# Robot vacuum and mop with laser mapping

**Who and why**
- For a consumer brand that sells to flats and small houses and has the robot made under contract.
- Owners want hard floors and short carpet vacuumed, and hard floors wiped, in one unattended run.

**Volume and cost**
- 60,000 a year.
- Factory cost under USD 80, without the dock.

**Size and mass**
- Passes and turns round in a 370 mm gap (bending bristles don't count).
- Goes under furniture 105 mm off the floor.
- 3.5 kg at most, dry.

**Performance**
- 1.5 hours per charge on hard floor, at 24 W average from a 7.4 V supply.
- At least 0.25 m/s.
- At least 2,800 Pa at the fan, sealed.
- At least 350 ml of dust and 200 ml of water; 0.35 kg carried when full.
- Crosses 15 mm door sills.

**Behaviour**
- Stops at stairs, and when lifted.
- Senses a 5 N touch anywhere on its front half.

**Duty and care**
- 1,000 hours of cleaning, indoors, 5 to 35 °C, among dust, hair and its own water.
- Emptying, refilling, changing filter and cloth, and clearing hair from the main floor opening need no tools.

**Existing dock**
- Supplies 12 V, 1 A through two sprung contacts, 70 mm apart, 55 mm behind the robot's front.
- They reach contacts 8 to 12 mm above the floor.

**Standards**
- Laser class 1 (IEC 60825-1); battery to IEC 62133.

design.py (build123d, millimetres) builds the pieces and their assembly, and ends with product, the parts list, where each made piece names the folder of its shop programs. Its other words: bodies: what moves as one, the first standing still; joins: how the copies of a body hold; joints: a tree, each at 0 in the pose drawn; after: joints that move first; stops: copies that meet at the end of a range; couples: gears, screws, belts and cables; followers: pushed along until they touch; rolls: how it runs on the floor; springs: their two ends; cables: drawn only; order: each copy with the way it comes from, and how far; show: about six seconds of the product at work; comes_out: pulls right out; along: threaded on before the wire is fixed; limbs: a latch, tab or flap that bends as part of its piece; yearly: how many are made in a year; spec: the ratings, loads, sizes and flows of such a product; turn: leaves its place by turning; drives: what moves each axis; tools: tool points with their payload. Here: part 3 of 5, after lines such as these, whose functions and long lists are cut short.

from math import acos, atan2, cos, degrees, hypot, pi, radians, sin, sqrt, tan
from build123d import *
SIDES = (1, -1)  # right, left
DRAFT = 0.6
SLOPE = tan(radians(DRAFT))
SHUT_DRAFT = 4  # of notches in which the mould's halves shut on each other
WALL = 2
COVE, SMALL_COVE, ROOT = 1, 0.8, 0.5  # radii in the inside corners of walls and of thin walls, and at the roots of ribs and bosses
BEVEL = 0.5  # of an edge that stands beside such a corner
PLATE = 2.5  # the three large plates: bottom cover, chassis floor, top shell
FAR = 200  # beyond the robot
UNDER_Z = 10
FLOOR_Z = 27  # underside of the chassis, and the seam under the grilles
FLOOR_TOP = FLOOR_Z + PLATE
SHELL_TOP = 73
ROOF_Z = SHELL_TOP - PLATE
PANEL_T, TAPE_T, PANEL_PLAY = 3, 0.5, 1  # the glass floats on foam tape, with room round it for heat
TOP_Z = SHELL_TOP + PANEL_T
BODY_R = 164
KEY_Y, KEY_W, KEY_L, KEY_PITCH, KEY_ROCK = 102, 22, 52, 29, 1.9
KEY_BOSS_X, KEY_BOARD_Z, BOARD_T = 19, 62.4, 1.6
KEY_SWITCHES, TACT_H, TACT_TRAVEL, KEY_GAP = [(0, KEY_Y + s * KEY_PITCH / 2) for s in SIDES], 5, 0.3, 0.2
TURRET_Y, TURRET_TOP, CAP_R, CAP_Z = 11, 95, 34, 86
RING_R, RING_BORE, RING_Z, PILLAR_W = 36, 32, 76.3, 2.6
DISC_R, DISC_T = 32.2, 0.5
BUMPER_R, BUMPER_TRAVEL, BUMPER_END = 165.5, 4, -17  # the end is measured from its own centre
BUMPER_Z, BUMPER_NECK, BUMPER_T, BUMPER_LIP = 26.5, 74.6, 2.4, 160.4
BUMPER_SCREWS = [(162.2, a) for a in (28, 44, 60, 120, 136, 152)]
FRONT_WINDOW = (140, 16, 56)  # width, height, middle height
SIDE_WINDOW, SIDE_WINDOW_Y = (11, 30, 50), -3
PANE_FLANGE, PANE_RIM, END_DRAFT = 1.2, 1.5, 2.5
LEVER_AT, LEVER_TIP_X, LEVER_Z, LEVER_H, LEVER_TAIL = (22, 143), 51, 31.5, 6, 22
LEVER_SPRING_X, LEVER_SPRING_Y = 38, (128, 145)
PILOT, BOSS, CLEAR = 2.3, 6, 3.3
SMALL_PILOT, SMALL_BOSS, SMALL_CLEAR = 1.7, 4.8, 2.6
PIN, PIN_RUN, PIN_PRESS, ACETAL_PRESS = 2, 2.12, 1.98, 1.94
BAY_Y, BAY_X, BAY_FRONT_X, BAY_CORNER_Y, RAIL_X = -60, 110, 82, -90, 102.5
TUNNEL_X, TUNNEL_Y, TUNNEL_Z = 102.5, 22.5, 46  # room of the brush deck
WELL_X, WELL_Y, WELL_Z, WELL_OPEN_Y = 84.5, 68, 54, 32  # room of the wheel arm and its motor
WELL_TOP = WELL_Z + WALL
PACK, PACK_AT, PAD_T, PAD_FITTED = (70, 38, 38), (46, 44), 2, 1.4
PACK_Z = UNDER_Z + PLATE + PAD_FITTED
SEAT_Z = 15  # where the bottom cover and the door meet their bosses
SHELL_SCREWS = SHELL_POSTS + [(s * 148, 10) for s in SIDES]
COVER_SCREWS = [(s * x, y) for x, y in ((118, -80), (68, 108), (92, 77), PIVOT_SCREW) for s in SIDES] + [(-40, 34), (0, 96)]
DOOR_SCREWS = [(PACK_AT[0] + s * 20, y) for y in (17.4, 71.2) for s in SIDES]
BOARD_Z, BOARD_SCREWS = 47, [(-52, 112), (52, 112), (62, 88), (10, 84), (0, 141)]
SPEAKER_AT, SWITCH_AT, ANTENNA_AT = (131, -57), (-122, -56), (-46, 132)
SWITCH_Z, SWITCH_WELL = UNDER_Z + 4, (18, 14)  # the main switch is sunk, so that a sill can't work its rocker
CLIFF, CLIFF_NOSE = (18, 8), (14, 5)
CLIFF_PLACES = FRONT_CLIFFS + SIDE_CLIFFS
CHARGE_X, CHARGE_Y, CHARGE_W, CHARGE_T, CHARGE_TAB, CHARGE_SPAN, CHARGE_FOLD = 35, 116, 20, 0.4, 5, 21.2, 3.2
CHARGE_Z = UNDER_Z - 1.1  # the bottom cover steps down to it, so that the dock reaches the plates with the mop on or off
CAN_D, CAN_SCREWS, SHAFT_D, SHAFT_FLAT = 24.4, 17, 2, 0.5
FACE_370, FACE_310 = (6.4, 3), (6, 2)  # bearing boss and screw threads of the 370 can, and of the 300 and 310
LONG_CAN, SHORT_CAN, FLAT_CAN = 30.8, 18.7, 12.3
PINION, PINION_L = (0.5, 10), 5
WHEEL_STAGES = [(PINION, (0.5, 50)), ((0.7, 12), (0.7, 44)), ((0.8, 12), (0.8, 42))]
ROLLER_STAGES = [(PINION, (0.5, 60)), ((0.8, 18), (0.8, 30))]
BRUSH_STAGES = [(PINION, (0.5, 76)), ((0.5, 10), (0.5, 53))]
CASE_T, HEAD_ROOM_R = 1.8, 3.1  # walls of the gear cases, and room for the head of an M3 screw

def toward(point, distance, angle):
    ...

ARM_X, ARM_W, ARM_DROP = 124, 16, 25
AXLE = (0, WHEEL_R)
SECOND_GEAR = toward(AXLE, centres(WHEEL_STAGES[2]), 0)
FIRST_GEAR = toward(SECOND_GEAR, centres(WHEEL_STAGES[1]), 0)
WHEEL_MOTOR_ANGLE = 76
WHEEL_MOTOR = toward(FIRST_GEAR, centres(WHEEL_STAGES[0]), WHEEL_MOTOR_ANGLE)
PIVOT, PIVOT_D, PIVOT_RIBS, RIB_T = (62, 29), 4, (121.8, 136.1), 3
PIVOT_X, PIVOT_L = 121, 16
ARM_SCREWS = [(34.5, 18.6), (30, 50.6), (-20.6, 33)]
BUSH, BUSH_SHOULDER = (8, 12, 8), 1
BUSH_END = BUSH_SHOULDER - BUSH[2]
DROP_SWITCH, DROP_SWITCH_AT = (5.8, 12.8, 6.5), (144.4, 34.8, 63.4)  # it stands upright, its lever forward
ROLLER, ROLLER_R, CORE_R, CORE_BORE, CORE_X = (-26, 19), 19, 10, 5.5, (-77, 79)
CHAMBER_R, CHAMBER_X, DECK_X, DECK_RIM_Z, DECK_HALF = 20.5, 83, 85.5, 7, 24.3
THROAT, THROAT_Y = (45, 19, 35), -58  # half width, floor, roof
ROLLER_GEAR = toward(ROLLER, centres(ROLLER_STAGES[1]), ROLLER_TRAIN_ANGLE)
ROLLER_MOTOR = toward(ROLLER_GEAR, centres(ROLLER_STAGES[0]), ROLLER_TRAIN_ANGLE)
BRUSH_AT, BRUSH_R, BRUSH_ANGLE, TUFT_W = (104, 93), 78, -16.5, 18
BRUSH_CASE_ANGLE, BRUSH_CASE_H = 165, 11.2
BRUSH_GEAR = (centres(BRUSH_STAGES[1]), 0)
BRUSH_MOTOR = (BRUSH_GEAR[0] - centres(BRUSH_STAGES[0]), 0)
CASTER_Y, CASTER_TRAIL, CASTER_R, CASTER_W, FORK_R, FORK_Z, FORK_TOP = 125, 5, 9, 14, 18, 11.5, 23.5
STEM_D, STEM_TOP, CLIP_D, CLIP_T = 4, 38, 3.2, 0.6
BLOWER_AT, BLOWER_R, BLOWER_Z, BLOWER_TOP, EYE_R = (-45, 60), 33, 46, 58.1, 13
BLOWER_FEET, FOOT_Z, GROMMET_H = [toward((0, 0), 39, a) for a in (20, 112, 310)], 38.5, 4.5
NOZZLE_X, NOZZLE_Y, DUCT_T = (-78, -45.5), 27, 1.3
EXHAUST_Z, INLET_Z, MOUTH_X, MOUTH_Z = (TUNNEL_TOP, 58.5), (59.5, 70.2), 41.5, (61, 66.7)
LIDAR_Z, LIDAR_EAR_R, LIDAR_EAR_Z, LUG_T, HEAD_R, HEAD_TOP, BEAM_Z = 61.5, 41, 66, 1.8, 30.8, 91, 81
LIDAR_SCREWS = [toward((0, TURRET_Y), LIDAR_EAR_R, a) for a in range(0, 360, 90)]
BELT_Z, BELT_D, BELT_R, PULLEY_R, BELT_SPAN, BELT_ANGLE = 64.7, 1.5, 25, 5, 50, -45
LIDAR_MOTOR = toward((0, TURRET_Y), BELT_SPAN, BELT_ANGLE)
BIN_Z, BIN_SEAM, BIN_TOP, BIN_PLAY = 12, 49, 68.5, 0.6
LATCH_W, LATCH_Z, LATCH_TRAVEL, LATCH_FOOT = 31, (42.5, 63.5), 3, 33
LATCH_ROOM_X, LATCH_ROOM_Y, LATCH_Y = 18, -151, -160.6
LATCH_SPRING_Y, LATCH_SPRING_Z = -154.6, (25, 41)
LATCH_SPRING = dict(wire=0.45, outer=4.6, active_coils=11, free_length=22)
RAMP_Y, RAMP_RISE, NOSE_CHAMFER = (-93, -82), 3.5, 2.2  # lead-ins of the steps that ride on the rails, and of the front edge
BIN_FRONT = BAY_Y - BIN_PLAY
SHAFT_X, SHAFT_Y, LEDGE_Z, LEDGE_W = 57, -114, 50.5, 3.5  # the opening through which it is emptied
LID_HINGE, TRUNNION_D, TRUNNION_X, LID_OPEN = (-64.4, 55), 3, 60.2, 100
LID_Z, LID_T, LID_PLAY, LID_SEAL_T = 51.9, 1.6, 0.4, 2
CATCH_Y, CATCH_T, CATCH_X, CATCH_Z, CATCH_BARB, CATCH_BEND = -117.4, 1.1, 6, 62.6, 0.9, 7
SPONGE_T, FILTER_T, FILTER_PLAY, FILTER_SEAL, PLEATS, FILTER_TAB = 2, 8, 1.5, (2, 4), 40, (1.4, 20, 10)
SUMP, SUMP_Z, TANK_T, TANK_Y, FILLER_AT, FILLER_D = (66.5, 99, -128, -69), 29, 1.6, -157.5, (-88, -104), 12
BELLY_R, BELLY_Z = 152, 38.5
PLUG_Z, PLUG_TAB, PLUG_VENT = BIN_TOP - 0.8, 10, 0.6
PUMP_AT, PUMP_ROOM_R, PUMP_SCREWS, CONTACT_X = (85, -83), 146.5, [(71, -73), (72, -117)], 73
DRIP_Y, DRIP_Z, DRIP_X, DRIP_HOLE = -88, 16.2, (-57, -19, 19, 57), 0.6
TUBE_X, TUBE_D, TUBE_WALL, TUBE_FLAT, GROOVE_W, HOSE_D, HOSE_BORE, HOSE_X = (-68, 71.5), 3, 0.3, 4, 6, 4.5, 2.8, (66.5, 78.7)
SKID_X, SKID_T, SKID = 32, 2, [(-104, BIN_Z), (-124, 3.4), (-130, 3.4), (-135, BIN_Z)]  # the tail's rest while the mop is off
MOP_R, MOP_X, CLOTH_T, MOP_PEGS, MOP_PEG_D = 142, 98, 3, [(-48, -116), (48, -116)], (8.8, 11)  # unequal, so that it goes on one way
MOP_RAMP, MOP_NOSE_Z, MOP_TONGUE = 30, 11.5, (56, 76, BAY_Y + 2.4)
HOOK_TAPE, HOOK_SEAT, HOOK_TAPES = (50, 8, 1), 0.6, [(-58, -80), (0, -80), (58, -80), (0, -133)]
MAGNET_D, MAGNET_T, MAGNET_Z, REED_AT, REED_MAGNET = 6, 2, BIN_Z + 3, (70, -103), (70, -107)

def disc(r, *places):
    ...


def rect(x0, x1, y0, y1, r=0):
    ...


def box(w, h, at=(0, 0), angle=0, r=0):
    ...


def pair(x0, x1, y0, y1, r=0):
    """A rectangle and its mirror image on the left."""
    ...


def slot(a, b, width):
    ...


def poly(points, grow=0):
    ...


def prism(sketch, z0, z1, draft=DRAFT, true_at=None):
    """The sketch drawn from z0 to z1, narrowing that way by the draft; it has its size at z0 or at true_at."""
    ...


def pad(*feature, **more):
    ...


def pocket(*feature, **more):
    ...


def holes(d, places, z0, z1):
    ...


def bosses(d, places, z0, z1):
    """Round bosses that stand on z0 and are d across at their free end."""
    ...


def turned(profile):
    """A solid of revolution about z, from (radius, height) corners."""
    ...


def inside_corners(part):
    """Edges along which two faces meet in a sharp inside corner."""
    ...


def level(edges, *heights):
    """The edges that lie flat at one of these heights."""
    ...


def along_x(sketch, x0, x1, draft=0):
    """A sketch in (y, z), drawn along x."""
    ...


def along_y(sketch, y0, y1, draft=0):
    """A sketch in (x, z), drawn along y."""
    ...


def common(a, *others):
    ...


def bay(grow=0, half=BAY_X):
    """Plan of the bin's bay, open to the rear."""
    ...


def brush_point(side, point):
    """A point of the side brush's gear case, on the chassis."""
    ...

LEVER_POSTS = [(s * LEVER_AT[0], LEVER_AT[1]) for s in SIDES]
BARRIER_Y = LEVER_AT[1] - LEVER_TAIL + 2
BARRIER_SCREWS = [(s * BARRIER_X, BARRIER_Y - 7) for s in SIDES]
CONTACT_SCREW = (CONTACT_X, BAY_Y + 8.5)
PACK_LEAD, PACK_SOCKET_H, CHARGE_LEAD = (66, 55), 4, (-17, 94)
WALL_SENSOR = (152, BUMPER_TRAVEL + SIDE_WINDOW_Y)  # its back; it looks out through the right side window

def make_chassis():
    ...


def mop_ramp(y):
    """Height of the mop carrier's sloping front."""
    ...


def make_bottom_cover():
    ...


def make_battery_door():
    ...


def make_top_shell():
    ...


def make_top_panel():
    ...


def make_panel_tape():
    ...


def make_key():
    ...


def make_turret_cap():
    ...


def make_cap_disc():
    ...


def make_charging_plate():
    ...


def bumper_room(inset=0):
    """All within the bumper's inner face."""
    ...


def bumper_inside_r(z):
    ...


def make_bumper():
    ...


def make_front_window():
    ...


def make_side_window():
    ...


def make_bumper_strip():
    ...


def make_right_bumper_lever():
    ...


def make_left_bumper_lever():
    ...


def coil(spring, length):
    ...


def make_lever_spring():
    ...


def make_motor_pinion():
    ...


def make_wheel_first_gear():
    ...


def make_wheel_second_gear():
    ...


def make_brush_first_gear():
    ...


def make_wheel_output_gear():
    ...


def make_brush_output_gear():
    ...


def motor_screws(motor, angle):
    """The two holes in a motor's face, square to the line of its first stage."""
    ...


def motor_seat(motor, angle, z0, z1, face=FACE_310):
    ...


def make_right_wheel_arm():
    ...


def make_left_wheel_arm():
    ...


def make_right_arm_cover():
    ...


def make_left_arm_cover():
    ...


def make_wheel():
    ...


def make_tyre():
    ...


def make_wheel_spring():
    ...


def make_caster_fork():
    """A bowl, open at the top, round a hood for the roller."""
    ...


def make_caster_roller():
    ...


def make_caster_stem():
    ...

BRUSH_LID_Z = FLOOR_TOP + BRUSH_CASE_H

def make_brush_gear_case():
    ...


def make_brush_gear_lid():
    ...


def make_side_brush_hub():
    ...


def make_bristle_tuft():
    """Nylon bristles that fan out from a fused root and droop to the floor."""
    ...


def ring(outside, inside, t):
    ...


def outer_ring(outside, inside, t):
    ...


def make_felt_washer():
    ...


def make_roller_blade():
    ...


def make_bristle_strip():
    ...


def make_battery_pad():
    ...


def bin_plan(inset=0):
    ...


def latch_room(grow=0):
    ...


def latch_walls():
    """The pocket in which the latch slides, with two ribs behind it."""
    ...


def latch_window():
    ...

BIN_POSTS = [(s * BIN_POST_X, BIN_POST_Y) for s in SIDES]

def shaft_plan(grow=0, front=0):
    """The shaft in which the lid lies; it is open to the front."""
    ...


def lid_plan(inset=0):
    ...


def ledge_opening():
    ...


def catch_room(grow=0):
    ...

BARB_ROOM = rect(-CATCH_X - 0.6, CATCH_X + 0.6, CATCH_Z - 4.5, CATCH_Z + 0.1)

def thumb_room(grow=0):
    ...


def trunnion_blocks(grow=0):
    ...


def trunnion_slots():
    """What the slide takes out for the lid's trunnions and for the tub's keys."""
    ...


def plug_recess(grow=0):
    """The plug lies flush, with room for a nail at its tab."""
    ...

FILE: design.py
def make_bin_top():
    roof, keeper = BIN_TOP - WALL, CATCH_Z + 0.1
    with BuildPart() as top:
        pad(bin_plan(), BIN_SEAM, BIN_TOP)
        room = prism(bin_plan(WALL), BIN_SEAM, roof)[0]
        for solid in prism([shaft_plan(1.5) + catch_room(1.5) + trunnion_blocks(), latch_walls(), disc(3.6, *BIN_POSTS)], roof, BIN_SEAM, true_at=BIN_SEAM) + prism(thumb_room(1.5), roof, keeper):
            room -= solid
        add(room, mode=Mode.SUBTRACT)
        fillet(inside_corners(top.part), SMALL_COVE)
        pad(disc(2.6, *BIN_POSTS), BIN_SEAM, BIN_SEAM - 2.5, 0)  # spigots that set it on the tub
        pocket(disc(1.55, *BIN_POSTS), BIN_SEAM - 2.5, roof)
        # the lid's shaft with its ledge, the keeper of its catch, room for a thumb, and the slots of its hinge
        pocket(shaft_plan(), BIN_TOP, LEDGE_Z, true_at=LEDGE_Z)
        fillet(level(inside_corners(top.part), LEDGE_Z), ROOT)
        pocket(ledge_opening(), LEDGE_Z, BIN_SEAM, 0)
        pocket(catch_room() & rect(-FAR, FAR, CATCH_Y - 0.3, 0), keeper + 1.6, LEDGE_Z, true_at=LEDGE_Z)
        add(along_y(BARB_ROOM, SHAFT_Y, CATCH_Y - CATCH_BARB - 0.4), mode=Mode.SUBTRACT)
        pocket(thumb_room(), BIN_TOP, keeper + 1.6)
        add(trunnion_slots(), mode=Mode.SUBTRACT)
        pocket(pair(SHAFT_X - 1, TRUNNION_X, LID_HINGE[0] - TRUNNION_D / 2, BIN_FRONT - WALL - 0.3), BIN_TOP, LID_HINGE[1] + TRUNNION_D / 2 + WALL)
        add(along_x(poly([(BIN_FRONT - 3, BIN_TOP + 0.2), (BIN_FRONT, BIN_TOP - 1.2), (BIN_FRONT, BIN_TOP + 0.2)]), -FAR, FAR), mode=Mode.SUBTRACT)  # lead-in under the shell
        # filler, the latch's window and slot
        pad(plug_recess(1.5), roof, PLUG_Z - WALL, 0)
        bosses(FILLER_D + 3, [FILLER_AT], roof, roof - 2.5)
        holes(FILLER_D, [FILLER_AT], roof - 2.5, BIN_TOP)
        pocket(plug_recess(), BIN_TOP, PLUG_Z, 0)
        pocket(latch_window(), BIN_SEAM, LATCH_Z[1])
        pocket(rect(-7.4, 7.4, LATCH_Y - 0.2, LATCH_Y + 3.2), roof, BIN_TOP, 0)
    return top.part


def make_lid_seal():
    with BuildPart() as seal:
        pad(shaft_plan(-ROOT, LID_HINGE[0] + 0.5) - ledge_opening(), 0, LID_SEAL_T, 0)
    return seal.part


FILTER_Z = LID_Z + SPONGE_T
FILTER_Y = (SHAFT_Y + LID_PLAY + LID_HINGE[0]) / 2
OUTLET = rect(2 - MOUTH_X, MOUTH_X - 2, MOUTH_Z[0], MOUTH_Z[1] - 0.1, 1)


def make_bin_lid():
    """A box that carries the filters, so that they swing out of the way with it."""
    (y, z), under = LID_HINGE, BIN_TOP - CASE_T
    catch = [(SHAFT_Y + 1, LID_Z), (CATCH_Y, LID_Z), (CATCH_Y, CATCH_Z - 3.4), (CATCH_Y - CATCH_BARB, CATCH_Z - 0.5), (CATCH_Y - CATCH_BARB, CATCH_Z), (CATCH_Y, CATCH_Z), (CATCH_Y + 0.08, BIN_TOP - 0.2),
             (CATCH_Y + CATCH_T - 0.08, BIN_TOP - 0.2), (CATCH_Y + CATCH_T + 0.1, LID_Z + 1.5), (SHAFT_Y + 1, LID_Z + 1.5)]
    with BuildPart() as lid:
        for end in (BIN_TOP, LID_Z):
            pad(lid_plan(), z, end)
        add(along_x(disc(TRUNNION_D / 2, LID_HINGE), SHAFT_X - WALL, TRUNNION_X) + along_x(disc(TRUNNION_D / 2, LID_HINGE), WALL - SHAFT_X, -TRUNNION_X))
        add(along_y(rect(-MOUTH_X - 0.5, MOUTH_X + 0.5, MOUTH_Z[0] - 2.4, BIN_TOP, 1), y - 1, BIN_FRONT - 0.3))  # spout
        for end in (BIN_TOP, LID_Z):
            add(common(along_x(poly(catch), -FAR, FAR), prism(rect(-CATCH_X, CATCH_X, -FAR, 0), z, end, SHUT_DRAFT)))
        pocket(lid_plan(LID_T), LID_Z, under)
        pad([rect(x - 0.6, x + 0.6, SHAFT_Y + 1.2, y - 1.2) for x in (-47, 47)] + [rect(x - 0.6, x + 0.6, SHAFT_Y + 1.2, y - 12) for x in (-16, 16)], under, FILTER_Z + FILTER_T)  # the filter's stops
        fillet(level(inside_corners(lid.part), under), ROOT)
        add(along_y(OUTLET, BAY_Y, y - 3), mode=Mode.SUBTRACT)
    return lid.part


def tank_plan(inset=0):
    gap = 0.3 + inset
    shaft = shaft_plan(1.7 + gap) + thumb_room(1.5 + gap) + trunnion_blocks(0.2 + gap)
    return (bin_plan(WALL + 0.2 + gap) & rect(-FAR, FAR, TANK_Y + inset, 0)) - shaft - latch_room(1.8 + gap) - [slot((x, y), (x, y - 9), 7.8 + 2 * gap) for x, y in BIN_POSTS]


def belly_plan(inset=0):
    return tank_plan(inset) & disc(BELLY_R - inset) & rect(-FAR, FAR, -FAR, SUMP[3] - inset)


def sump_plan(inset=0):
    return belly_plan(inset) & rect(SUMP[0] + inset, SUMP[1] - inset, SUMP[2] + inset, 0)


def make_water_tank():
    rim = BIN_TOP - WALL
    with BuildPart() as tank:
        levels = [(tank_plan, rim, BIN_SEAM), (belly_plan, BIN_SEAM, BELLY_Z), (sump_plan, BELLY_Z, SUMP_Z)]  # belly and sump
        for plan, high, low in levels:
            pad(plan(), high, low, true_at=rim)
        for plan, high, low in levels:
            pocket(plan(TANK_T), min(high + TANK_T, rim), low + TANK_T, true_at=rim)
        fillet(inside_corners(tank.part), SMALL_COVE)
        chamfer(tank.faces().sort_by(Axis.Z)[-1].outer_wire().edges(), BEVEL)
        fillet(level(tank.edges(), SUMP_Z), SMALL_COVE)
        bosses(8.4, [PUMP_AT], SUMP_Z, SUMP_Z - 2.5)
        holes(4.2, [PUMP_AT], SUMP_Z - 3, SUMP_Z + TANK_T)
        holes(5.6, [PUMP_AT], SUMP_Z - 3, SUMP_Z - 1.1)  # seat of the 4 x 1 O-ring, squeezed by a fifth
    return tank.part


def make_water_plug():
    r = FILLER_D / 2
    with BuildPart() as plug:
        add(turned([(0, 1), (r + 2.5, 1), (r + 2.5, 0), (r + 0.2, 0), (r + 0.2, -4), (r - 0.6, -5), (r - 1.6, -5), (r - 1.4, -0.6), (0, -0.6)]))
        pad(slot((r, 0), (PLUG_TAB, 0), 6), 0, 1, 0)
        holes(PLUG_VENT, [(0, 0)], -1, 1)  # lets air into the tank as the pump draws
    return plug.part


def make_latch():
    back, (low, high) = LATCH_Y + WALL, LATCH_Z
    button = lambda inset: rect(inset - LATCH_W / 2, LATCH_W / 2 - inset, low + inset, high - inset, 1.5 if not inset else 0.6)
    with BuildPart() as latch:
        add(along_y(rect(-LATCH_ROOM_X + 1, LATCH_ROOM_X - 1, LATCH_FOOT, high + 2.5, 2), LATCH_Y, back))
        add(common(along_y(button(0), LATCH_Y, -FAR, DRAFT), prism(disc(BODY_R + 0.3), 0, TOP_Z, 0)))
        add(along_y(button(WALL), -BODY_R - 1, LATCH_Y + 0.3, 3), mode=Mode.SUBTRACT)  # finger recess
        # the catch, with a ramp for pushing the bin home, and the spring's shelf
        add(along_x(poly([(LATCH_Y, high + 2), (LATCH_Y, ROOF_Z - 0.2), (LATCH_Y + 0.5, ROOF_Z - 0.2), (LATCH_Y + 3, BIN_TOP - 0.1), (LATCH_Y + 3, high + 2)]), -7, 7))
        add(along_y(rect(-4, 4, LATCH_SPRING_Z[1], LATCH_SPRING_Z[1] + 1.8) + pair(2.6, 4, LATCH_SPRING_Z[1] - 4, LATCH_SPRING_Z[1] + 1), back, LATCH_SPRING_Y + 2.6, DRAFT))
    return latch.part


def make_latch_spring():
    return coil(LATCH_SPRING, LATCH_SPRING_Z[1] - LATCH_SPRING_Z[0])


FLAP, FLAP_ROOT, FLAP_LIFT = (2 * THROAT[0] + 6, 26, 0.5), 8, 60  # stuck on above its root; 30 Pa lift it


def make_inlet_flap():
    with BuildPart() as flap:
        pad(box(*FLAP[:2], r=2), 0, FLAP[2], 0)
    return flap.part


def make_filter_sponge():
    with BuildPart() as sponge:
        pad(lid_plan(LID_T - 0.5) - box(FILTER_TAB[0] + 0.6, FILTER_TAB[1] + 1, (0, FILTER_Y), r=0.5), 0, SPONGE_T, 0)  # tight in the lid
    return sponge.part


def make_filter_seal():
    """A band round the cassette, squeezed by a quarter: no air goes past the paper, and the cassette stays in the lid."""
    with BuildPart() as seal:
        pad(lid_plan(LID_T + FILTER_PLAY - FILTER_SEAL[0]) - lid_plan(LID_T + FILTER_PLAY), 0, FILTER_SEAL[1], 0)
    return seal.part


def mop_plan(inset=0):
    return disc(MOP_R - inset) & rect(inset - MOP_X, MOP_X - inset, -FAR, 0) & bay(-1.5 - inset, RAIL_X)


def over_ramp(inset=0):
    """All above the slope by which the mop rides over a sill."""
    ramp = [(y, mop_ramp(y) + inset / cos(radians(MOP_RAMP))) for y in (-100, -40)]
    return along_x(poly(ramp + [(-FAR, ramp[1][1]), (-FAR, ramp[0][1])]), -FAR, FAR)


def make_mop_carrier():
    top, (x0, x1, tip), nose = CLOTH_T + WALL, MOP_TONGUE, BIN_FRONT - NOSE_CHAMFER - 0.3
    with BuildPart() as carrier:
        pad(mop_plan(), CLOTH_T, BIN_Z)
        # two tongues carry the slope on over the bottom cover's edge, so that the front can't be pulled down
        tongue = poly([(nose - 3, CLOTH_T), (tip, CLOTH_T), (tip, BIN_Z + 2), (nose + 2, BIN_Z + 2), (nose, BIN_Z), (nose - 3, BIN_Z)])
        add([solid for s in SIDES for solid in along_x(tongue, s * x0, s * x1)])
        add(over_ramp(), mode=Mode.INTERSECT)
        add(common(prism(mop_plan(WALL), BIN_Z, top), over_ramp(WALL)), mode=Mode.SUBTRACT)
        pad([rect(x - 0.7, x + 0.7, -sqrt(MOP_R**2 - x * x) + 1, -77) for x in (-48, -10, 10, 48)], top, BIN_Z, true_at=BIN_Z)
        pad([disc(d / 2, at) for d, at in zip(MOP_PEG_D, MOP_PEGS)], top, MAGNET_Z, true_at=BIN_Z)
        bosses(MAGNET_D + 2.8, [REED_MAGNET], top, BIN_Z - 0.3)
        fillet(inside_corners(carrier.part).filter_by_position(Axis.Z, CLOTH_T, BIN_Z - 1), ROOT)
        for places, z in ((MOP_PEGS, MAGNET_Z), ([REED_MAGNET], BIN_Z - 0.3)):
            holes(MAGNET_D + 0.1, places, z - MAGNET_T, z)
            pocket(disc(MAGNET_D / 2, *places), CLOTH_T, z - MAGNET_T - 1.5)
        pocket([box(HOOK_TAPE[0] + 0.6, HOOK_TAPE[1] + 0.6, at) for at in HOOK_TAPES], CLOTH_T, CLOTH_T + HOOK_SEAT, 0)
        pocket([disc(3, *[(x, DRIP_Y) for x in DRIP_X]), *pair(SKID_X - 2, SKID_X + 2, SKID[2][0] - 2, SKID[1][0] + 6)], CLOTH_T, top, 0)  # the water drips straight on the cloth
    return carrier.part


def make_hook_tape():
    with BuildPart() as tape:
        pad(box(*HOOK_TAPE[:2]), 0, HOOK_TAPE[2], 0)
    return tape.part


def make_mop_cloth():
    with BuildPart() as cloth:
        pad(mop_plan(0.5), 0, CLOTH_T, 0)  # its 4 mm pile as the floor presses it
        add(over_ramp(), mode=Mode.INTERSECT)
    return cloth.part

# ---------------------------------------------------------------- boards, bare

BOARD_PLAN = [(-84, 102), (-8, 102), (-8, 88), (0, 78), (16, 78), (22, 72), (92, 72), (92, 108), (82, 118), (66, 118), (64, 134), (40, 147), (-40, 147), (-64, 134), (-66, 118), (-84, 118)]
KEY_BOARD, KEY_SOCKET = (48, 56), (19, 16)


def make_main_board():
    with BuildPart() as board:
        pad(poly(BOARD_PLAN), 0, BOARD_T, 0)
        holes(3.2, BOARD_SCREWS, 0, BOARD_T)
    return board.part


def make_key_board():
    with BuildPart() as board:
        pad(box(*KEY_BOARD), 0, BOARD_T, 0)
        holes(2.7, [(s * KEY_BOSS_X, 0) for s in SIDES], 0, BOARD_T)
    return board.part


# ---------------------------------------------------------------- bought parts


def screw(d, length, head_d, head_h, point):
    """A pan head screw with a cross recess; its head bears on z = 0."""
    r, big = d / 2, head_d / 2
    with BuildPart() as part:
        add(turned([(0, -length), (r * (0.2 if point else 0.76), -length), (r, -length + (0.8 * d if point else 0.12 * d)), (r, 0), (big, 0), (big, 0.55 * head_h), (0.65 * big, head_h), (0, head_h)]))
        pocket(box(0.5 * head_d, 0.12 * head_d) + box(0.12 * head_d, 0.5 * head_d), head_h, 0.4 * head_h, 0)
    return part.part


def tapping(d, length):
    return screw(d, length, 1.9 * d, 0.83 * d, True)


def dowel(d, length):
    with BuildPart() as pin:
        pad(disc(d / 2), 0, length, 0)
        chamfer(pin.edges().filter_by(GeomType.CIRCLE), 0.1 * d)
    return pin.part


def e_clip():
    with BuildPart() as clip:
        pad(disc(3.5) - disc(CLIP_D / 2) - poly([(0, 1.3), (4, 1.5), (4, -1.5), (0, -1.3)]), 0, CLIP_T, 0)
    return clip.part


def motor(length, face=FACE_310, encoder=False):
    """A brushed motor's can, its face on z = 0, with a Hall board on its tail if it has an encoder."""
    with BuildPart() as can:
        pad(disc(CAN_D / 2), 0, 2.5 - length, 0)
        fillet(can.edges().group_by(Axis.Z)[-1], 0.8)
        pad(disc(CAN_D / 2 - 0.4), 2.5 - length, -length, 0)
        pad(disc(face[0] / 2), 0, 1.2, 0)
        pad([box(2, 0.5, (0, s * 8.5)) for s in SIDES], -length, -length - 2.5, 0)
        if encoder:
            pad(disc(11.5) - disc(3), -length - 0.8, -length - 2, 0)
            pad(box(10, 3.5, (0, 8.8)), -length - 2, -length - 6, 0)
        holes(SHAFT_D + 0.06, [(0, 0)], 2, -length)
        holes(face[1], [(s * CAN_SCREWS / 2, 0) for s in SIDES], 0, -3.5)
    return can.part


def motor_shaft(length, out, encoder=False, flat=PINION_L):
    with BuildPart() as shaft:
        pad(disc(SHAFT_D / 2), out, -length - 5.5 * encoder, 0)
        chamfer(shaft.edges().group_by(Axis.Z)[-1], 0.2)
        if flat:
            pocket(rect(SHAFT_D / 2 - SHAFT_FLAT, SHAFT_D, -SHAFT_D, SHAFT_D), out, out - flat, 0)
        if encoder:
            pad(disc(6), -length - 3, -length - 5.5, 0)  # magnet disc
    return shaft.part


def make_drop_switch():
    w, length, h = DROP_SWITCH
    with BuildPart() as case:
        pad(box(w, length), 0, h, 0)
        pad([box(0.5, 1.2, (0, y)) for y in (-5.08, 0, 5.08)], h, h + 3.5, 0)
    return case.part


SWITCH_HINGE, SWITCH_REACH, SWITCH_FREE = 5.4, 10.8, 20  # the free lever stands off by so many degrees


def make_drop_switch_lever():
    tip = -0.35 - SWITCH_REACH * tan(radians(SWITCH_FREE))
    with BuildPart() as lever:
        add(along_x(poly([(SWITCH_HINGE, -0.05), (SWITCH_HINGE - SWITCH_REACH, tip + 0.3), (SWITCH_HINGE - SWITCH_REACH, tip), (SWITCH_HINGE, -0.35)]), -1.6, 1.6))
    return lever.part


def make_light_barrier():
    """A slotted barrier on a foot, its slot open toward -x and +x, its tab toward -y."""
    slot_z = LEVER_Z - FLOOR_TOP
    with BuildPart() as barrier:
        pad(rect(-2.5, 2.5, -5, 2), 0, slot_z + 5.5, 0)
        pocket(rect(-3, 3, -2.6, 3), slot_z - 0.6, slot_z + 2.3, 0)
        pad(rect(-2.8, 2.8, -11, -5), 0, 1.5, 0)
        holes(SMALL_CLEAR, [(0, BARRIER_SCREWS[0][1] - BARRIER_Y)], 0, 1.5)
    return barrier.part


def make_drop_sensor():
    seat = UNDER_Z + PLATE + 1
    with BuildPart() as sensor:
        pad(box(*CLIFF), seat, FLOOR_Z, 0)
        pad(box(*CLIFF_NOSE), seat, UNDER_Z + 0.3, 0)
        holes(4, [(s * 3.2, 0) for s in SIDES], UNDER_Z, UNDER_Z + 2.5)  # lamp and receiver
        pad(box(6, 3), FLOOR_Z, FLOOR_Z + 2, 0)
    return sensor.part


SENSOR_H, SENSOR_BACK = 10, bumper_inside_r(FRONT_WINDOW[2]) - PANE_FLANGE - 2.6


def make_obstacle_sensor():
    """An infrared pair in a holder that follows the pane."""
    with BuildPart() as sensor:
        add(common(along_x(box(9, SENSOR_H, (0, FRONT_WINDOW[2])), SENSOR_BACK, FAR), bumper_room(PANE_FLANGE + 0.03)))
    return sensor.part


def make_key_switch():
    with BuildPart() as case:
        pad(box(6, 6, r=0.3), 0, 3.5, 0)
        pad(box(7.6, 1.6), 0, 0.3, 0)
        holes(3.56, [(0, 0)], 1.6, 3.5)
    return case.part


def make_key_switch_stem():
    with BuildPart() as stem:
        pad(disc(1.75), 1.6 + TACT_TRAVEL, TACT_H, 0)
    return stem.part


def make_antenna():
    with BuildPart() as foil:
        pad(box(30, 8, r=1), 0, 0.3, 0)
    return foil.part


def make_battery():
    """Four 18650 cells, two by two, with the protection board on their ends."""
    r, half = 9.5, PACK[0] / 2
    with BuildPart() as pack:
        add(along_x(box(PACK[1] - 3, PACK[2] - 3, (0, PACK[2] / 2), r=r - 1.5) + disc(r, *[(a * r, PACK[2] / 2 + b * r) for a in (-0.999, 0.999) for b in SIDES]), -half, half - 4))
        chamfer(pack.edges().group_by(Axis.X)[0], 0.8)  # the cells' rolled ends
        add(along_x(box(PACK[1] - 4, PACK[2] - 4, (0, PACK[2] / 2), r=6), half - 4, half))
        pad(box(11.8, 8.5, (PACK_LEAD[0] - PACK_AT[0], PACK_LEAD[1] - PACK_AT[1])), PACK[2] - 4, PACK[2] + PACK_SOCKET_H, 0)  # socket, JST VH
    return pack.part


SPEAKER_D = 28  # outside diameter
SPEAKER_H = 5  # depth over all
SPEAKER_RIM = 2  # width of the gasket on the rim
SPEAKER_RIM_H = 0.6  # gasket thickness
SPEAKER_TRAY = 2.6  # basket depth, rim to floor
SPEAKER_FLOOR = 22  # diameter of the basket's floor
SPEAKER_CUP = 13.5  # magnet cup diameter
SPEAKER_VENT = 2.2  # vents in the floor


def make_speaker_basket():
    a, b, g = SPEAKER_D / 2 - SPEAKER_RIM - 0.8, SPEAKER_FLOOR / 2, -SPEAKER_RIM_H
    with BuildPart() as basket:
        with BuildSketch(Plane.XZ):  # 0.5 mm sheet, pressed to a tray with a flat rim
            with BuildLine():
                Polyline((0, -SPEAKER_TRAY), (b, -SPEAKER_TRAY), (a, g), (SPEAKER_D / 2, g), (SPEAKER_D / 2, g - 0.5), (a + 0.5, g - 0.5), (b + 0.4, -SPEAKER_TRAY - 0.5), (0, -SPEAKER_TRAY - 0.5), close=True)
            make_face()
        revolve(axis=Axis.Z)
        with PolarLocations((SPEAKER_CUP + SPEAKER_FLOOR) / 4, 6):
            Cylinder(SPEAKER_VENT / 2, 100, mode=Mode.SUBTRACT)
        with Locations((0, 0, -SPEAKER_H)):
            Cylinder(SPEAKER_CUP / 2, SPEAKER_H - SPEAKER_TRAY, align=(Align.CENTER, Align.CENTER, Align.MIN))  # the magnet in its cup
        fillet(basket.edges().group_by(Axis.Z)[0], 0.5)
    return basket.part


def make_speaker_cone():
    a, g, c = SPEAKER_D / 2 - SPEAKER_RIM, -SPEAKER_RIM_H, SPEAKER_CUP * 0.36
    roll, low = 0.07 * SPEAKER_D, -SPEAKER_TRAY + 0.6
    with BuildPart() as cone:
        with BuildSketch(Plane.XZ):  # rim, roll, cone and dome: one curve drawn twice, 0.25 mm apart
            with BuildLine():
                for up in (0, 0.25):
                    Line((a - 0.02, g + up), (a - 0.8, g + up))
                    ThreePointArc((a - 0.8, g + up), (a - 0.8 - roll / 2, g + up + 0.1 * roll), (a - 0.8 - roll, g + up))
                    Line((a - 0.8 - roll, g + up), (c, low + up))
                    ThreePointArc((c, low + up), (c / 2, low + up + 0.19 * c), (0, low + up + 0.25 * c))
                Line((a - 0.02, g), (a - 0.02, g + 0.25))
                Line((0, low + 0.25 * c), (0, low + 0.25 * c + 0.25))
            make_face()
        revolve(axis=Axis.Z)
    return cone.part


def make_speaker_gasket():
    with BuildPart() as gasket:
        Cylinder(SPEAKER_D / 2, SPEAKER_RIM_H, align=(Align.CENTER, Align.CENTER, Align.MAX))
        Cylinder(SPEAKER_D / 2 - SPEAKER_RIM, SPEAKER_RIM_H, align=(Align.CENTER, Align.CENTER, Align.MAX), mode=Mode.SUBTRACT)
    return gasket.part


def make_speaker_terminals():
    wide = (SPEAKER_FLOOR - SPEAKER_CUP) / 2 - 0.6
    with BuildPart() as terminals:
        with Locations((0, -(SPEAKER_FLOOR + SPEAKER_CUP) / 4, -SPEAKER_TRAY - 0.5)):
            Box(SPEAKER_CUP * 0.38, wide, 0.6, align=(Align.CENTER, Align.CENTER, Align.MAX))
        with Locations((-SPEAKER_CUP * 0.1, -(SPEAKER_FLOOR + SPEAKER_CUP) / 4, -SPEAKER_TRAY - 1.1), (SPEAKER_CUP * 0.1, -(SPEAKER_FLOOR + SPEAKER_CUP) / 4, -SPEAKER_TRAY - 1.1)):
            Cylinder(min(wide, SPEAKER_CUP * 0.2) * 0.4, 0.2, align=(Align.CENTER, Align.CENTER, Align.MAX))  # solder
    return terminals.part


ROCKER_SWITCH_L = 15  # rim length, in front of the panel
ROCKER_SWITCH_W = 10.5  # rim width
ROCKER_SWITCH_RIM = 1.5  # rim thickness
ROCKER_SWITCH_CUT_L = 13.5  # cut-out length
ROCKER_SWITCH_CUT_W = 8.5  # cut-out width
ROCKER_SWITCH_PANEL_MIN = 0.8  # thinnest panel
ROCKER_SWITCH_PANEL_MAX = 2  # thickest panel
ROCKER_SWITCH_DEPTH = 10.5  # body depth behind the panel's front, without the tabs
ROCKER_SWITCH_TILT = 11  # tilt of the rocker to either side
ROCKER_SWITCH_TAB_W = 2.8  # width of the push-on tabs
ROCKER_SWITCH_TAB_L = 6  # length of the tabs
ROCKER_SWITCH_TABS = [[0, 0], [5, 0]]  # tabs' places, x and y


def make_rocker_switch_housing():
    with BuildPart() as housing:
        with Locations((0, 0, ROCKER_SWITCH_RIM / 2)):
            Box(ROCKER_SWITCH_L, ROCKER_SWITCH_W, ROCKER_SWITCH_RIM)
        fillet(housing.edges().filter_by(Axis.Z), 1)
        chamfer(housing.faces().sort_by(Axis.Z)[-1].edges(), 0.5)
        with Locations((0, 0, -ROCKER_SWITCH_DEPTH / 2)):
            Box(ROCKER_SWITCH_CUT_L - 0.3, ROCKER_SWITCH_CUT_W - 0.3, ROCKER_SWITCH_DEPTH)
        with BuildSketch(Plane.XZ):  # snap wedges at both ends; their slopes take every panel thickness
            end = ROCKER_SWITCH_CUT_L / 2 - 0.2
            Polygon((end, -ROCKER_SWITCH_PANEL_MIN), (end + 0.75, -ROCKER_SWITCH_PANEL_MAX - 0.4), (end, -ROCKER_SWITCH_DEPTH * 0.65), align=None)
            mirror(about=Plane.YZ)
        extrude(amount=ROCKER_SWITCH_CUT_W * 0.22, both=True)
        with Locations((0, 0, -2.5 - ROCKER_SWITCH_L / 10)):  # well for the rocker
            Box(ROCKER_SWITCH_CUT_L - 2.3, ROCKER_SWITCH_CUT_W - 1.7, ROCKER_SWITCH_L, align=(Align.CENTER, Align.CENTER, Align.MIN), mode=Mode.SUBTRACT)
        with Locations(Location((0, 0, ROCKER_SWITCH_RIM / 2), (90, 0, 0))):
            Cylinder(0.65, ROCKER_SWITCH_CUT_W - 0.8, mode=Mode.SUBTRACT)  # the rocker's pivots snap in here
        with Locations(*[(x, y, -ROCKER_SWITCH_DEPTH - ROCKER_SWITCH_TAB_L / 2) for x, y in ROCKER_SWITCH_TABS]):
            Box(0.8, ROCKER_SWITCH_TAB_W, ROCKER_SWITCH_TAB_L)
        with Locations(*[Location((x, y, -ROCKER_SWITCH_DEPTH - ROCKER_SWITCH_TAB_L * 0.6), (0, 90, 0)) for x, y in ROCKER_SWITCH_TABS]):
            Cylinder(ROCKER_SWITCH_TAB_W / 7, 2, mode=Mode.SUBTRACT)
    return housing.part


def make_rocker_switch_rocker():
    r, slope = ROCKER_SWITCH_CUT_L / 2 - 1.3, tan(radians(ROCKER_SWITCH_TILT))
    top = ROCKER_SWITCH_RIM / 2 + 0.3  # height of the V's bottom above the pivot
    with BuildPart() as level:
        with BuildSketch(Plane.XZ):
            Circle(r)
            Polygon((0, top), (r, top + r * slope), (r, -2), (-r, -2), (-r, top + r * slope), align=None, mode=Mode.INTERSECT)
        extrude(amount=ROCKER_SWITCH_CUT_W / 2 - 1, both=True)
        with Locations(Location((0, 0, 0), (90, 0, 0))):
            Cylinder(0.6, ROCKER_SWITCH_CUT_W - 0.9)
        with BuildSketch(Plane(Location((0.55 * r, 0, top + 0.55 * r * slope), (0, -ROCKER_SWITCH_TILT, 0)))):
            Rectangle(r * 0.4, 0.6)  # I: on
        extrude(amount=-0.2, mode=Mode.SUBTRACT)
        with BuildSketch(Plane(Location((-0.55 * r, 0, top + 0.55 * r * slope), (0, ROCKER_SWITCH_TILT, 0)))):
            Circle(r * 0.2)  # O: off
            Circle(r * 0.2 - 0.5, mode=Mode.SUBTRACT)
        extrude(amount=-0.2, mode=Mode.SUBTRACT)
    with BuildPart() as rocker:
        with Locations(Location((0, 0, ROCKER_SWITCH_RIM / 2), (0, -ROCKER_SWITCH_TILT, 0))):
            add(level.part)
    return rocker.part


def blower_scroll(grow):
    x0, x1 = (x - BLOWER_AT[0] for x in NOZZLE_X)
    return disc(BLOWER_R + grow) + rect(x0 - grow, x1 + grow, NOZZLE_Y - BLOWER_AT[1], 0)


def make_blower():
    with BuildPart() as blower:
        pad(blower_scroll(0), BLOWER_Z, BLOWER_TOP, 0)
        fillet(blower.edges().group_by(Axis.Z)[-1].filter_by(GeomType.CIRCLE), 1)
        pad(disc(19), BLOWER_Z, BLOWER_Z - 13, 0)  # motor and driver
        pad([slot((0, 0), at, 5) + disc(5.5, at) for at in BLOWER_FEET], FOOT_Z + 1.5, FOOT_Z + 3, 0)
        holes(6, BLOWER_FEET, FOOT_Z, FOOT_Z + 4)
        pocket(disc(BLOWER_R - DUCT_T), BLOWER_Z + DUCT_T, BLOWER_TOP - DUCT_T, 0)
        pocket(blower_scroll(-DUCT_T), EXHAUST_Z[0] + DUCT_T, BLOWER_TOP - DUCT_T, 0)
        holes(2 * EYE_R, [(0, 0)], BLOWER_TOP - 2, BLOWER_TOP)
        holes(3.06, [(0, 0)], BLOWER_Z - 11, BLOWER_Z + 2)
    return blower.part


def make_impeller():
    """Turns anticlockwise seen from above; the vanes sweep back."""
    z0, z1, r = BLOWER_Z + DUCT_T + 0.5, BLOWER_TOP - DUCT_T - 0.5, BLOWER_R - 7
    vane = poly([toward((0, 0), rr, -a) for rr, a in ((9, 0), (15, 17), (21, 30), (r, 40), (r, 42.2), (21, 33), (15, 21.5), (9, 7))])
    with BuildPart() as impeller:
        pad(disc(r), z0, z0 + 1, 0)
        pad([Rot(0, 0, a) * vane for a in range(0, 360, 40)], z0 + 1, z1 - 0.8, 0)
        pad(disc(r) - disc(EYE_R), z1 - 0.8, z1, 0)
        pad(disc(4), z0 + 1, z0 + 4, 25)
        pad(disc(1.5), z0, BLOWER_Z - 10.8, 0)
    return impeller.part


def make_grommet():
    with BuildPart() as grommet:
        add(turned([(2, 0), (4.5, 0), (4.5, 1.5), (3, 1.5), (3, 3), (4.5, 3), (4.5, GROMMET_H), (2, GROMMET_H)]))
    return grommet.part


LIDAR_MOTOR_AT = toward((0, 0), BELT_SPAN, BELT_ANGLE)
LIDAR_BEARING_Z = BELT_Z + 1


def make_lidar_base():
    ears = [toward((0, 0), LIDAR_EAR_R, a) for a in range(0, 360, 90)]
    with BuildPart() as base:
        pad(disc(RING_R - 2) + [slot((0, 0), at, 8) for at in ears] + slot((0, 0), LIDAR_MOTOR_AT, 25), LIDAR_Z, LIDAR_Z + CASE_T - 0.4, 0)
        pad(disc(3.6, *ears), LIDAR_Z, LIDAR_EAR_Z, 0)
        pad(disc(14.2), LIDAR_Z, LIDAR_BEARING_Z, 0)
        pad(disc(12.51), LIDAR_BEARING_Z, LIDAR_BEARING_Z + 7, 0)  # spigot with the power coil and the optical link
        holes(12, [(0, 0)], LIDAR_Z + 2, LIDAR_BEARING_Z + 7)
        pad(disc(22) + box(12, 12, toward((0, 0), 24, 60), 60), LIDAR_Z, LIDAR_Z - 4, 0)  # board and socket
        holes(CLEAR, ears, LIDAR_Z, LIDAR_EAR_Z)
        motor_seat(LIDAR_MOTOR_AT, BELT_ANGLE, LIDAR_Z, LIDAR_Z + CASE_T)
    return base.part


def belt_groove(r):
    return [(r + 0.8, BELT_Z - 1.4), (r + 0.8, BELT_Z - 0.9), (r - BELT_D / 2, BELT_Z - 0.8), (r - BELT_D / 2, BELT_Z + 0.8), (r + 0.8, BELT_Z + 0.9), (r + 0.8, BELT_Z + 1.4)]


def make_lidar_head():
    low, seat = BELT_Z - 1.4, LIDAR_BEARING_Z + 7
    with BuildPart() as head:
        add(turned([(18.485, low), *belt_groove(BELT_R), (BELT_R + 0.8, seat - 3), (HEAD_R, seat - 1), (HEAD_R, HEAD_TOP - 1), (HEAD_R - 1, HEAD_TOP), (0, HEAD_TOP),
                    (0, seat + 1), (17, seat + 1), (17, seat), (18.485, seat)]))
        add(along_y([disc(3, (-10, BEAM_Z)), disc(4, (10, BEAM_Z))], 22, FAR), mode=Mode.SUBTRACT)  # laser and camera
    return head.part


def make_lidar_pulley():
    with BuildPart() as pulley:
        add(turned([(ACETAL_PRESS / 2, BELT_Z - 1.4), *belt_groove(PULLEY_R), (2.5, BELT_Z + 1.4), (2.5, BELT_Z + 3.5), (ACETAL_PRESS / 2, BELT_Z + 3.5)]))
    return pulley.part


def make_lidar_belt():
    lean = degrees(acos((BELT_R - PULLEY_R) / BELT_SPAN))
    big, small = ([toward(at, r, s * lean) for s in SIDES] for at, r in (((0, 0), BELT_R), ((BELT_SPAN, 0), PULLEY_R)))
    with BuildPart() as belt:
        with BuildLine() as path:
            Line(big[0], small[0])
            ThreePointArc(small[0], (BELT_SPAN + PULLEY_R, 0), small[1])
            Line(small[1], big[1])
            ThreePointArc(big[1], (-BELT_R, 0), big[0])
        with BuildSketch(Plane(path.line @ 0, z_dir=path.line % 0)):
            Circle(BELT_D / 2)
        sweep(path=path.line)
    return belt.part


def make_water_pump():
    """A diaphragm pump lying along y; its inlet points up, its outlet to the left."""
    z, top = BIN_Z + WALL, SUMP_Z - 2.5
    with BuildPart() as pump:
        pad(rect(-6, 6, -8, 7, 1.5), z, top, 0)
        add(along_y(disc(5.8, (0, z + 6.2)), -8, -26))
        pad(disc(2) - disc(1), top, SUMP_Z + 1, 0)
        outlet = (DRIP_Y - PUMP_AT[1], DRIP_Z)
        add(along_x(disc(TUBE_D / 2, outlet) - disc(TUBE_D / 2 - TUBE_WALL, outlet), -6, -11))
    return pump.part


def make_reed_switch():
    with BuildPart() as switch:
        pad(box(3, 14), 0, 3, 0)
    return switch.part


def make_pump_seal():
    with BuildPart() as seal:
        Torus(2.5, 0.5)
    return seal.part


def make_magnet():
    with BuildPart() as magnet:
        pad(disc(MAGNET_D / 2), 0, MAGNET_T, 0)
        chamfer(magnet.edges().filter_by(GeomType.CIRCLE), 0.15)
    return magnet.part


def make_water_hose():
    return ring(HOSE_D, HOSE_BORE, HOSE_X[1] - HOSE_X[0])


def make_bay_contacts():
    with BuildPart() as block:
        pad(rect(-6, 6, BAY_Y + 1, BAY_Y + 12), TUNNEL_Z, TUNNEL_Z - WALL, 0)
        pad(rect(-6, 6, BAY_Y + 1, BAY_Y + 5.5), TUNNEL_Z, TUNNEL_Z - 5.5, 0)
        add(along_y(disc(1, *[(x, TUNNEL_Z - 3) for x in (-4, 0, 4)]), BAY_Y + 1, BAY_Y - BIN_PLAY - 0.1))
        holes(SMALL_CLEAR, [(0, CONTACT_SCREW[1])], TUNNEL_Z, TUNNEL_Z - WALL)
    return block.part


def make_bin_contacts():
    with BuildPart() as block:
        pad(rect(-6, 6, BAY_Y - BIN_PLAY - 3, BAY_Y - BIN_PLAY - 0.1), TUNNEL_Z - 0.05, TUNNEL_Z - 5.95, 0)
    return block.part


def make_pleated_filter():
    """215 cm2 of paper in a frame, with a tab to pull it by."""
    edge = LID_T + FILTER_PLAY
    half, (y0, y1) = SHAFT_X - LID_PLAY - edge - 1.2, (SHAFT_Y + LID_PLAY + edge + 1, LID_HINGE[0] - edge - 1)
    zigzag = [(-half + k * half / PLEATS, 0.1 + (FILTER_T - 1.4) * (k % 2)) for k in range(2 * PLEATS + 1)]
    with BuildPart() as cassette:
        pad(lid_plan(edge) - lid_plan(edge + 1.5) + rect(-FILTER_TAB[0] / 2, FILTER_TAB[0] / 2, y0, y1), 0, FILTER_T, 0)
        add(along_y(poly(zigzag + [(x, z + 1.2) for x, z in zigzag[::-1]]), y0, y1))
        pad(box(*FILTER_TAB[:2], (0, FILTER_Y)), 0, -FILTER_TAB[2], 0)
    return cassette.part


# ---------------------------------------------------------------- where things stand

HERE = Location()
BUMPER_AT, TURRET_AT = Pos(0, BUMPER_TRAVEL), Pos(0, TURRET_Y)
BLOWER_PLACE, CASTER_AT = Pos(*BLOWER_AT), Pos(0, CASTER_Y)


def on_x(way, x, at, turn=0):
    """A place at x and (y, z), its own z along the robot's x that way, turned about +x."""
    return Plane((x, *at), x_dir=(0, cos(radians(turn)), sin(radians(turn))), z_dir=(way, 0, 0)).location


def on_y(way, x, y, z):
    return Plane((x, y, z), x_dir=(1, 0, 0), z_dir=(0, way, 0)).location


def up(at, z, turn=0):
    return Pos(*at, z) * Rot(0, 0, turn)


def down(at, z, turn=0):
    return up(at, z, turn) * Rot(180, 0, 0)


def in_arm(side, w, at, turn=0, way=1):
    return on_x(way * side, side * (ARM_X + w), at, turn)


def in_deck(w, at, turn=0, way=1):
    return on_x(way, DECK_X + w, at, turn)


def mesh_turns(stages, axes, output_turn=0):
    """How far the motor's pinion and each gear are turned so that all teeth mesh."""
    turns = [output_turn]
    for (pinion, wheel), driver, driven in reversed(list(zip(stages, axes, axes[1:]))):
        line = degrees(atan2(driver[1] - driven[1], driver[0] - driven[0]))
        turns.insert(0, line + 180 - wheel[1] / pinion[1] * (turns[0] - line) + 180 / pinion[1])
    return turns


WHEEL_AXES = [WHEEL_MOTOR, FIRST_GEAR, SECOND_GEAR, AXLE]
ROLLER_AXES = [ROLLER_MOTOR, ROLLER_GEAR, ROLLER]
BRUSH_AXES = {s: [brush_point(s, p) for p in (BRUSH_MOTOR, BRUSH_GEAR, (0, 0))] for s in SIDES}
WHEEL_TURNS = mesh_turns(WHEEL_STAGES, WHEEL_AXES)
ROLLER_TURNS = mesh_turns(ROLLER_STAGES, ROLLER_AXES)
BRUSH_TURNS = {s: mesh_turns(BRUSH_STAGES, BRUSH_AXES[s], 90 - s * (90 - BRUSH_ANGLE)) for s in SIDES}
BRUSH_CASE_TURN = {s: 90 - s * (90 - BRUSH_CASE_ANGLE) for s in SIDES}
BRUSH_MOTOR_Z = BRUSH_LID_Z + CASE_T
ROLLER_PLACE = on_x(1, 0, ROLLER, ROLLER_TURNS[2])
SENSOR_ANGLES, SIDE_WINDOW_ANGLE = (90, 70, 110), degrees(SIDE_WINDOW_Y / BUMPER_R)
WALL_SENSOR_AT = Pos(WALL_SENSOR[0] - SENSOR_BACK, WALL_SENSOR[1], WELL_TOP + SENSOR_H / 2 - FRONT_WINDOW[2])
DROP_SWITCH_PLACES = [Pos(s * DROP_SWITCH_AT[0], *DROP_SWITCH_AT[1:]) * Rot(90, 0, 0) for s in SIDES]
FLAP_Z = 30
FLAP_Y = BAY_Y - BIN_PLAY - WALL - (BIN_SEAM - FLAP_Z) * SLOPE

if __name__ == "__main__":
    st29, st29_long = tapping(2.9, 9.5), tapping(2.9, 13)
    st22, st22_long, m2, m3 = tapping(2.2, 6.5), tapping(2.2, 19), screw(2, 4, 4, 1.6, False), screw(3, 4, 5.6, 2.4, False)
    pinion, wheel, tyre = make_motor_pinion(), make_wheel(), make_tyre()
    first_gear, second_gear, output_gear = make_wheel_first_gear(), make_wheel_second_gear(), make_wheel_output_gear()
    wheel_motor, wheel_shaft = motor(LONG_CAN, FACE_370, True), motor_shaft(LONG_CAN, 7.2, True)
    brush_motor, brush_shaft = motor(SHORT_CAN), motor_shaft(SHORT_CAN, 7.2)
    brush_case, brush_lid, brush_first, brush_output = make_brush_gear_case(), make_brush_gear_lid(), make_brush_first_gear(), make_brush_output_gear()
    hub, tuft, felt, blade, bristles = make_side_brush_hub(), make_bristle_tuft(), make_felt_washer(), make_roller_blade(), make_bristle_strip()
    bush, pivot_pin, long_pin, short_pin = ring(BUSH[1], BUSH[0], BUSH[2]), dowel(PIVOT_D, PIVOT_L), dowel(PIN, ARM_W), dowel(PIN, 12)
    wheel_spring, lever_spring, washer = make_wheel_spring(), make_lever_spring(), ring(7, 3.2, 0.5)
    switch, switch_lever, barrier, drop_sensor, obstacle_sensor = make_drop_switch(), make_drop_switch_lever(), make_light_barrier(), make_drop_sensor(), make_obstacle_sensor()
    side_window, plate, grommet, sleeve, magnet = make_side_window(), make_charging_plate(), make_grommet(), ring(4, 3, GROMMET_H), make_magnet()
    key_switch, key_stem, hook_tape = make_key_switch(), make_key_switch_stem(), make_hook_tape()
    lever_top = LEVER_Z + LEVER_H + 0.3
    assembly = Compound(children=[
        HERE * make_chassis(),  # Chassis-1
        HERE * make_bottom_cover(),  # Bottom cover-1
        *[down(at, SEAT_Z - 2) * st29 for at in COVER_SCREWS],  # Cover screw
        HERE * make_battery_door(),  # Battery door-1
        *[down(at, SEAT_Z - 2) * st29 for at in DOOR_SCREWS],  # Door screw
        up(PACK_AT, PACK_Z) * make_battery(),  # Battery-1
        up(PACK_AT, UNDER_Z + PLATE) * make_battery_pad(),  # Battery pad-1
        *[Pos(s * CHARGE_X, CHARGE_Y, CHARGE_Z - CHARGE_T) * plate for s in SIDES],  # Charging plate
        down(SWITCH_AT, SWITCH_Z) * make_rocker_switch_housing(),  # Main switch-1
        down(SWITCH_AT, SWITCH_Z) * make_rocker_switch_rocker(),  # Main switch rocker-1
        *[up((x, y), 0, a) * drop_sensor for x, y, a in CLIFF_PLACES],  # Drop sensor
        down(SPEAKER_AT, FLOOR_TOP) * make_speaker_basket(),  # Speaker-1
        down(SPEAKER_AT, FLOOR_TOP) * make_speaker_cone(),  # Speaker cone-1
        down(SPEAKER_AT, FLOOR_TOP) * make_speaker_gasket(),  # Speaker gasket-1
        down(SPEAKER_AT, FLOOR_TOP) * make_speaker_terminals(),  # Speaker terminals-1
        up((0, 0), BOARD_Z) * make_main_board(),  # Main board-1
        *[up(at, BOARD_Z + BOARD_T) * st29 for at in BOARD_SCREWS],  # Board screw
        HERE * make_top_shell(),  # Top shell-1
        *[down(at, WELL_Z) * st29 for at in SHELL_SCREWS],  # Shell screw
        Pos(0, 0, SHELL_TOP - TAPE_T) * make_panel_tape(),  # Panel tape-1
        HERE * make_top_panel(),  # Top panel-1
        down(ANTENNA_AT, ROOF_Z) * make_antenna(),  # Antenna-1
        HERE * make_key(),  # Key-1
        Pos(0, KEY_Y, KEY_BOARD_Z) * make_key_board(),  # Key board-1
        *[up(at, KEY_BOARD_Z + BOARD_T) * key_switch for at in KEY_SWITCHES],  # Key switch
        *[up(at, KEY_BOARD_Z + BOARD_T) * key_stem for at in KEY_SWITCHES],  # Key switch stem
        *[down((s * KEY_BOSS_X, KEY_Y), KEY_BOARD_Z) * st22 for s in SIDES],  # Key board screw
        TURRET_AT * make_turret_cap(),  # Turret cap-1
        Pos(0, TURRET_Y, TURRET_TOP - DISC_T) * make_cap_disc(),  # Cap disc-1
        TURRET_AT * make_lidar_base(),  # LiDAR base-1
        TURRET_AT * make_lidar_head(),  # LiDAR head-1
        Pos(0, TURRET_Y, LIDAR_BEARING_Z) * ring(28.8, 25, 7),  # LiDAR bearing inner ring-1
        Pos(0, TURRET_Y, LIDAR_BEARING_Z) * outer_ring(37, 29.3, 7),  # LiDAR bearing outer ring-1
        up(LIDAR_MOTOR, LIDAR_Z, BELT_ANGLE + 90) * motor(FLAT_CAN),  # LiDAR motor-1
        up(LIDAR_MOTOR, LIDAR_Z) * motor_shaft(FLAT_CAN, 7, flat=0),  # LiDAR motor shaft-1
        *[up(at, LIDAR_Z + CASE_T - 0.4) * m2 for at in motor_screws(LIDAR_MOTOR, BELT_ANGLE)],  # LiDAR motor screw
        up(LIDAR_MOTOR, 0) * make_lidar_pulley(),  # LiDAR pulley-1
        up((0, TURRET_Y), BELT_Z, BELT_ANGLE) * make_lidar_belt(),  # LiDAR belt-1
        *[up(at, LIDAR_EAR_Z + LUG_T) * st29_long for at in LIDAR_SCREWS],  # LiDAR screw
        BUMPER_AT * make_bumper(),  # Bumper-1
        BUMPER_AT * make_bumper_strip(),  # Bumper strip-1
        *[down(toward((0, BUMPER_TRAVEL), *p), BUMPER_Z - WALL) * st22 for p in BUMPER_SCREWS],  # Strip screw
        BUMPER_AT * make_front_window(),  # Front window-1
        *[BUMPER_AT * Rot(0, 0, 90 - s * (90 - SIDE_WINDOW_ANGLE)) * side_window for s in SIDES],  # Side window
        *[BUMPER_AT * Rot(0, 0, a) * obstacle_sensor for a in SENSOR_ANGLES],  # Obstacle sensor
        WALL_SENSOR_AT * obstacle_sensor,  # Obstacle sensor-4
        up(LEVER_POSTS[0], LEVER_Z) * make_right_bumper_lever(),  # Right bumper lever-1
        up(LEVER_POSTS[1], LEVER_Z) * make_left_bumper_lever(),  # Left bumper lever-1
        *[up(at, lever_top) * washer for at in LEVER_POSTS],  # Lever washer
        *[up(at, lever_top + 0.5) * st29 for at in LEVER_POSTS],  # Lever screw
        *[on_y(1, s * LEVER_SPRING_X, LEVER_SPRING_Y[0], LEVER_Z + 0.8) * lever_spring for s in SIDES],  # Lever spring
        *[Pos(x, BARRIER_Y, FLOOR_TOP) * barrier for x, y in BARRIER_SCREWS],  # Light barrier
        *[up(at, FLOOR_TOP + 1.5) * st22 for at in BARRIER_SCREWS],  # Barrier screw
        CASTER_AT * make_caster_fork(),  # Caster fork-1
        on_x(1, 0, (CASTER_Y - CASTER_TRAIL, CASTER_R)) * make_caster_roller(),  # Caster roller-1
        on_x(1, -10, (CASTER_Y - CASTER_TRAIL, CASTER_R)) * dowel(PIN, 20),  # Caster axle-1
        Pos(0, CASTER_Y, FORK_TOP - WALL) * make_caster_stem(),  # Caster stem-1
        Pos(0, CASTER_Y, STEM_TOP + 0.25) * e_clip(),  # Caster clip-1
        on_x(1, ARM_X, (0, 0)) * make_right_wheel_arm(),  # Right wheel arm-1
        on_x(1, -ARM_X, (0, 0)) * make_left_wheel_arm(),  # Left wheel arm-1
        on_x(1, ARM_X + ARM_W - CASE_T, (0, 0)) * make_right_arm_cover(),  # Right arm cover-1
        on_x(1, CASE_T - ARM_X - ARM_W, (0, 0)) * make_left_arm_cover(),  # Left arm cover-1
        *[in_arm(s, ARM_W, at) * st22 for s in SIDES for at in ARM_SCREWS],  # Arm screw
        *[in_arm(s, PIVOT_X - ARM_X, PIVOT) * pivot_pin for s in SIDES],  # Arm pivot pin
        *[in_arm(s, 0, at) * long_pin for s in SIDES for at in (FIRST_GEAR, SECOND_GEAR)],  # Wheel gear pin
        *[in_arm(s, BUSH_END, AXLE) * bush for s in SIDES],  # Wheel bush
        *[in_arm(s, 0, WHEEL_MOTOR, WHEEL_MOTOR_ANGLE - s * 90) * wheel_motor for s in SIDES],  # Wheel motor
        *[in_arm(s, 0, WHEEL_MOTOR, WHEEL_TURNS[0]) * wheel_shaft for s in SIDES],  # Wheel motor shaft

        *[in_arm(s, CASE_T, at) * m3 for s in SIDES for at in motor_screws(WHEEL_MOTOR, WHEEL_MOTOR_ANGLE)],  # Wheel motor screw
        *[in_arm(s, 2.2, WHEEL_MOTOR, WHEEL_TURNS[0]) * pinion for s in SIDES],  # Motor pinion
        *[in_arm(s, 2.8, FIRST_GEAR, WHEEL_TURNS[1]) * first_gear for s in SIDES],  # Wheel first gear
        *[in_arm(s, 13.2, SECOND_GEAR, WHEEL_TURNS[2], -1) * second_gear for s in SIDES],  # Wheel second gear
        *[in_arm(s, 0, AXLE) * output_gear for s in SIDES],  # Wheel output gear
        *[in_arm(s, 0, AXLE) * wheel for s in SIDES],  # Wheel
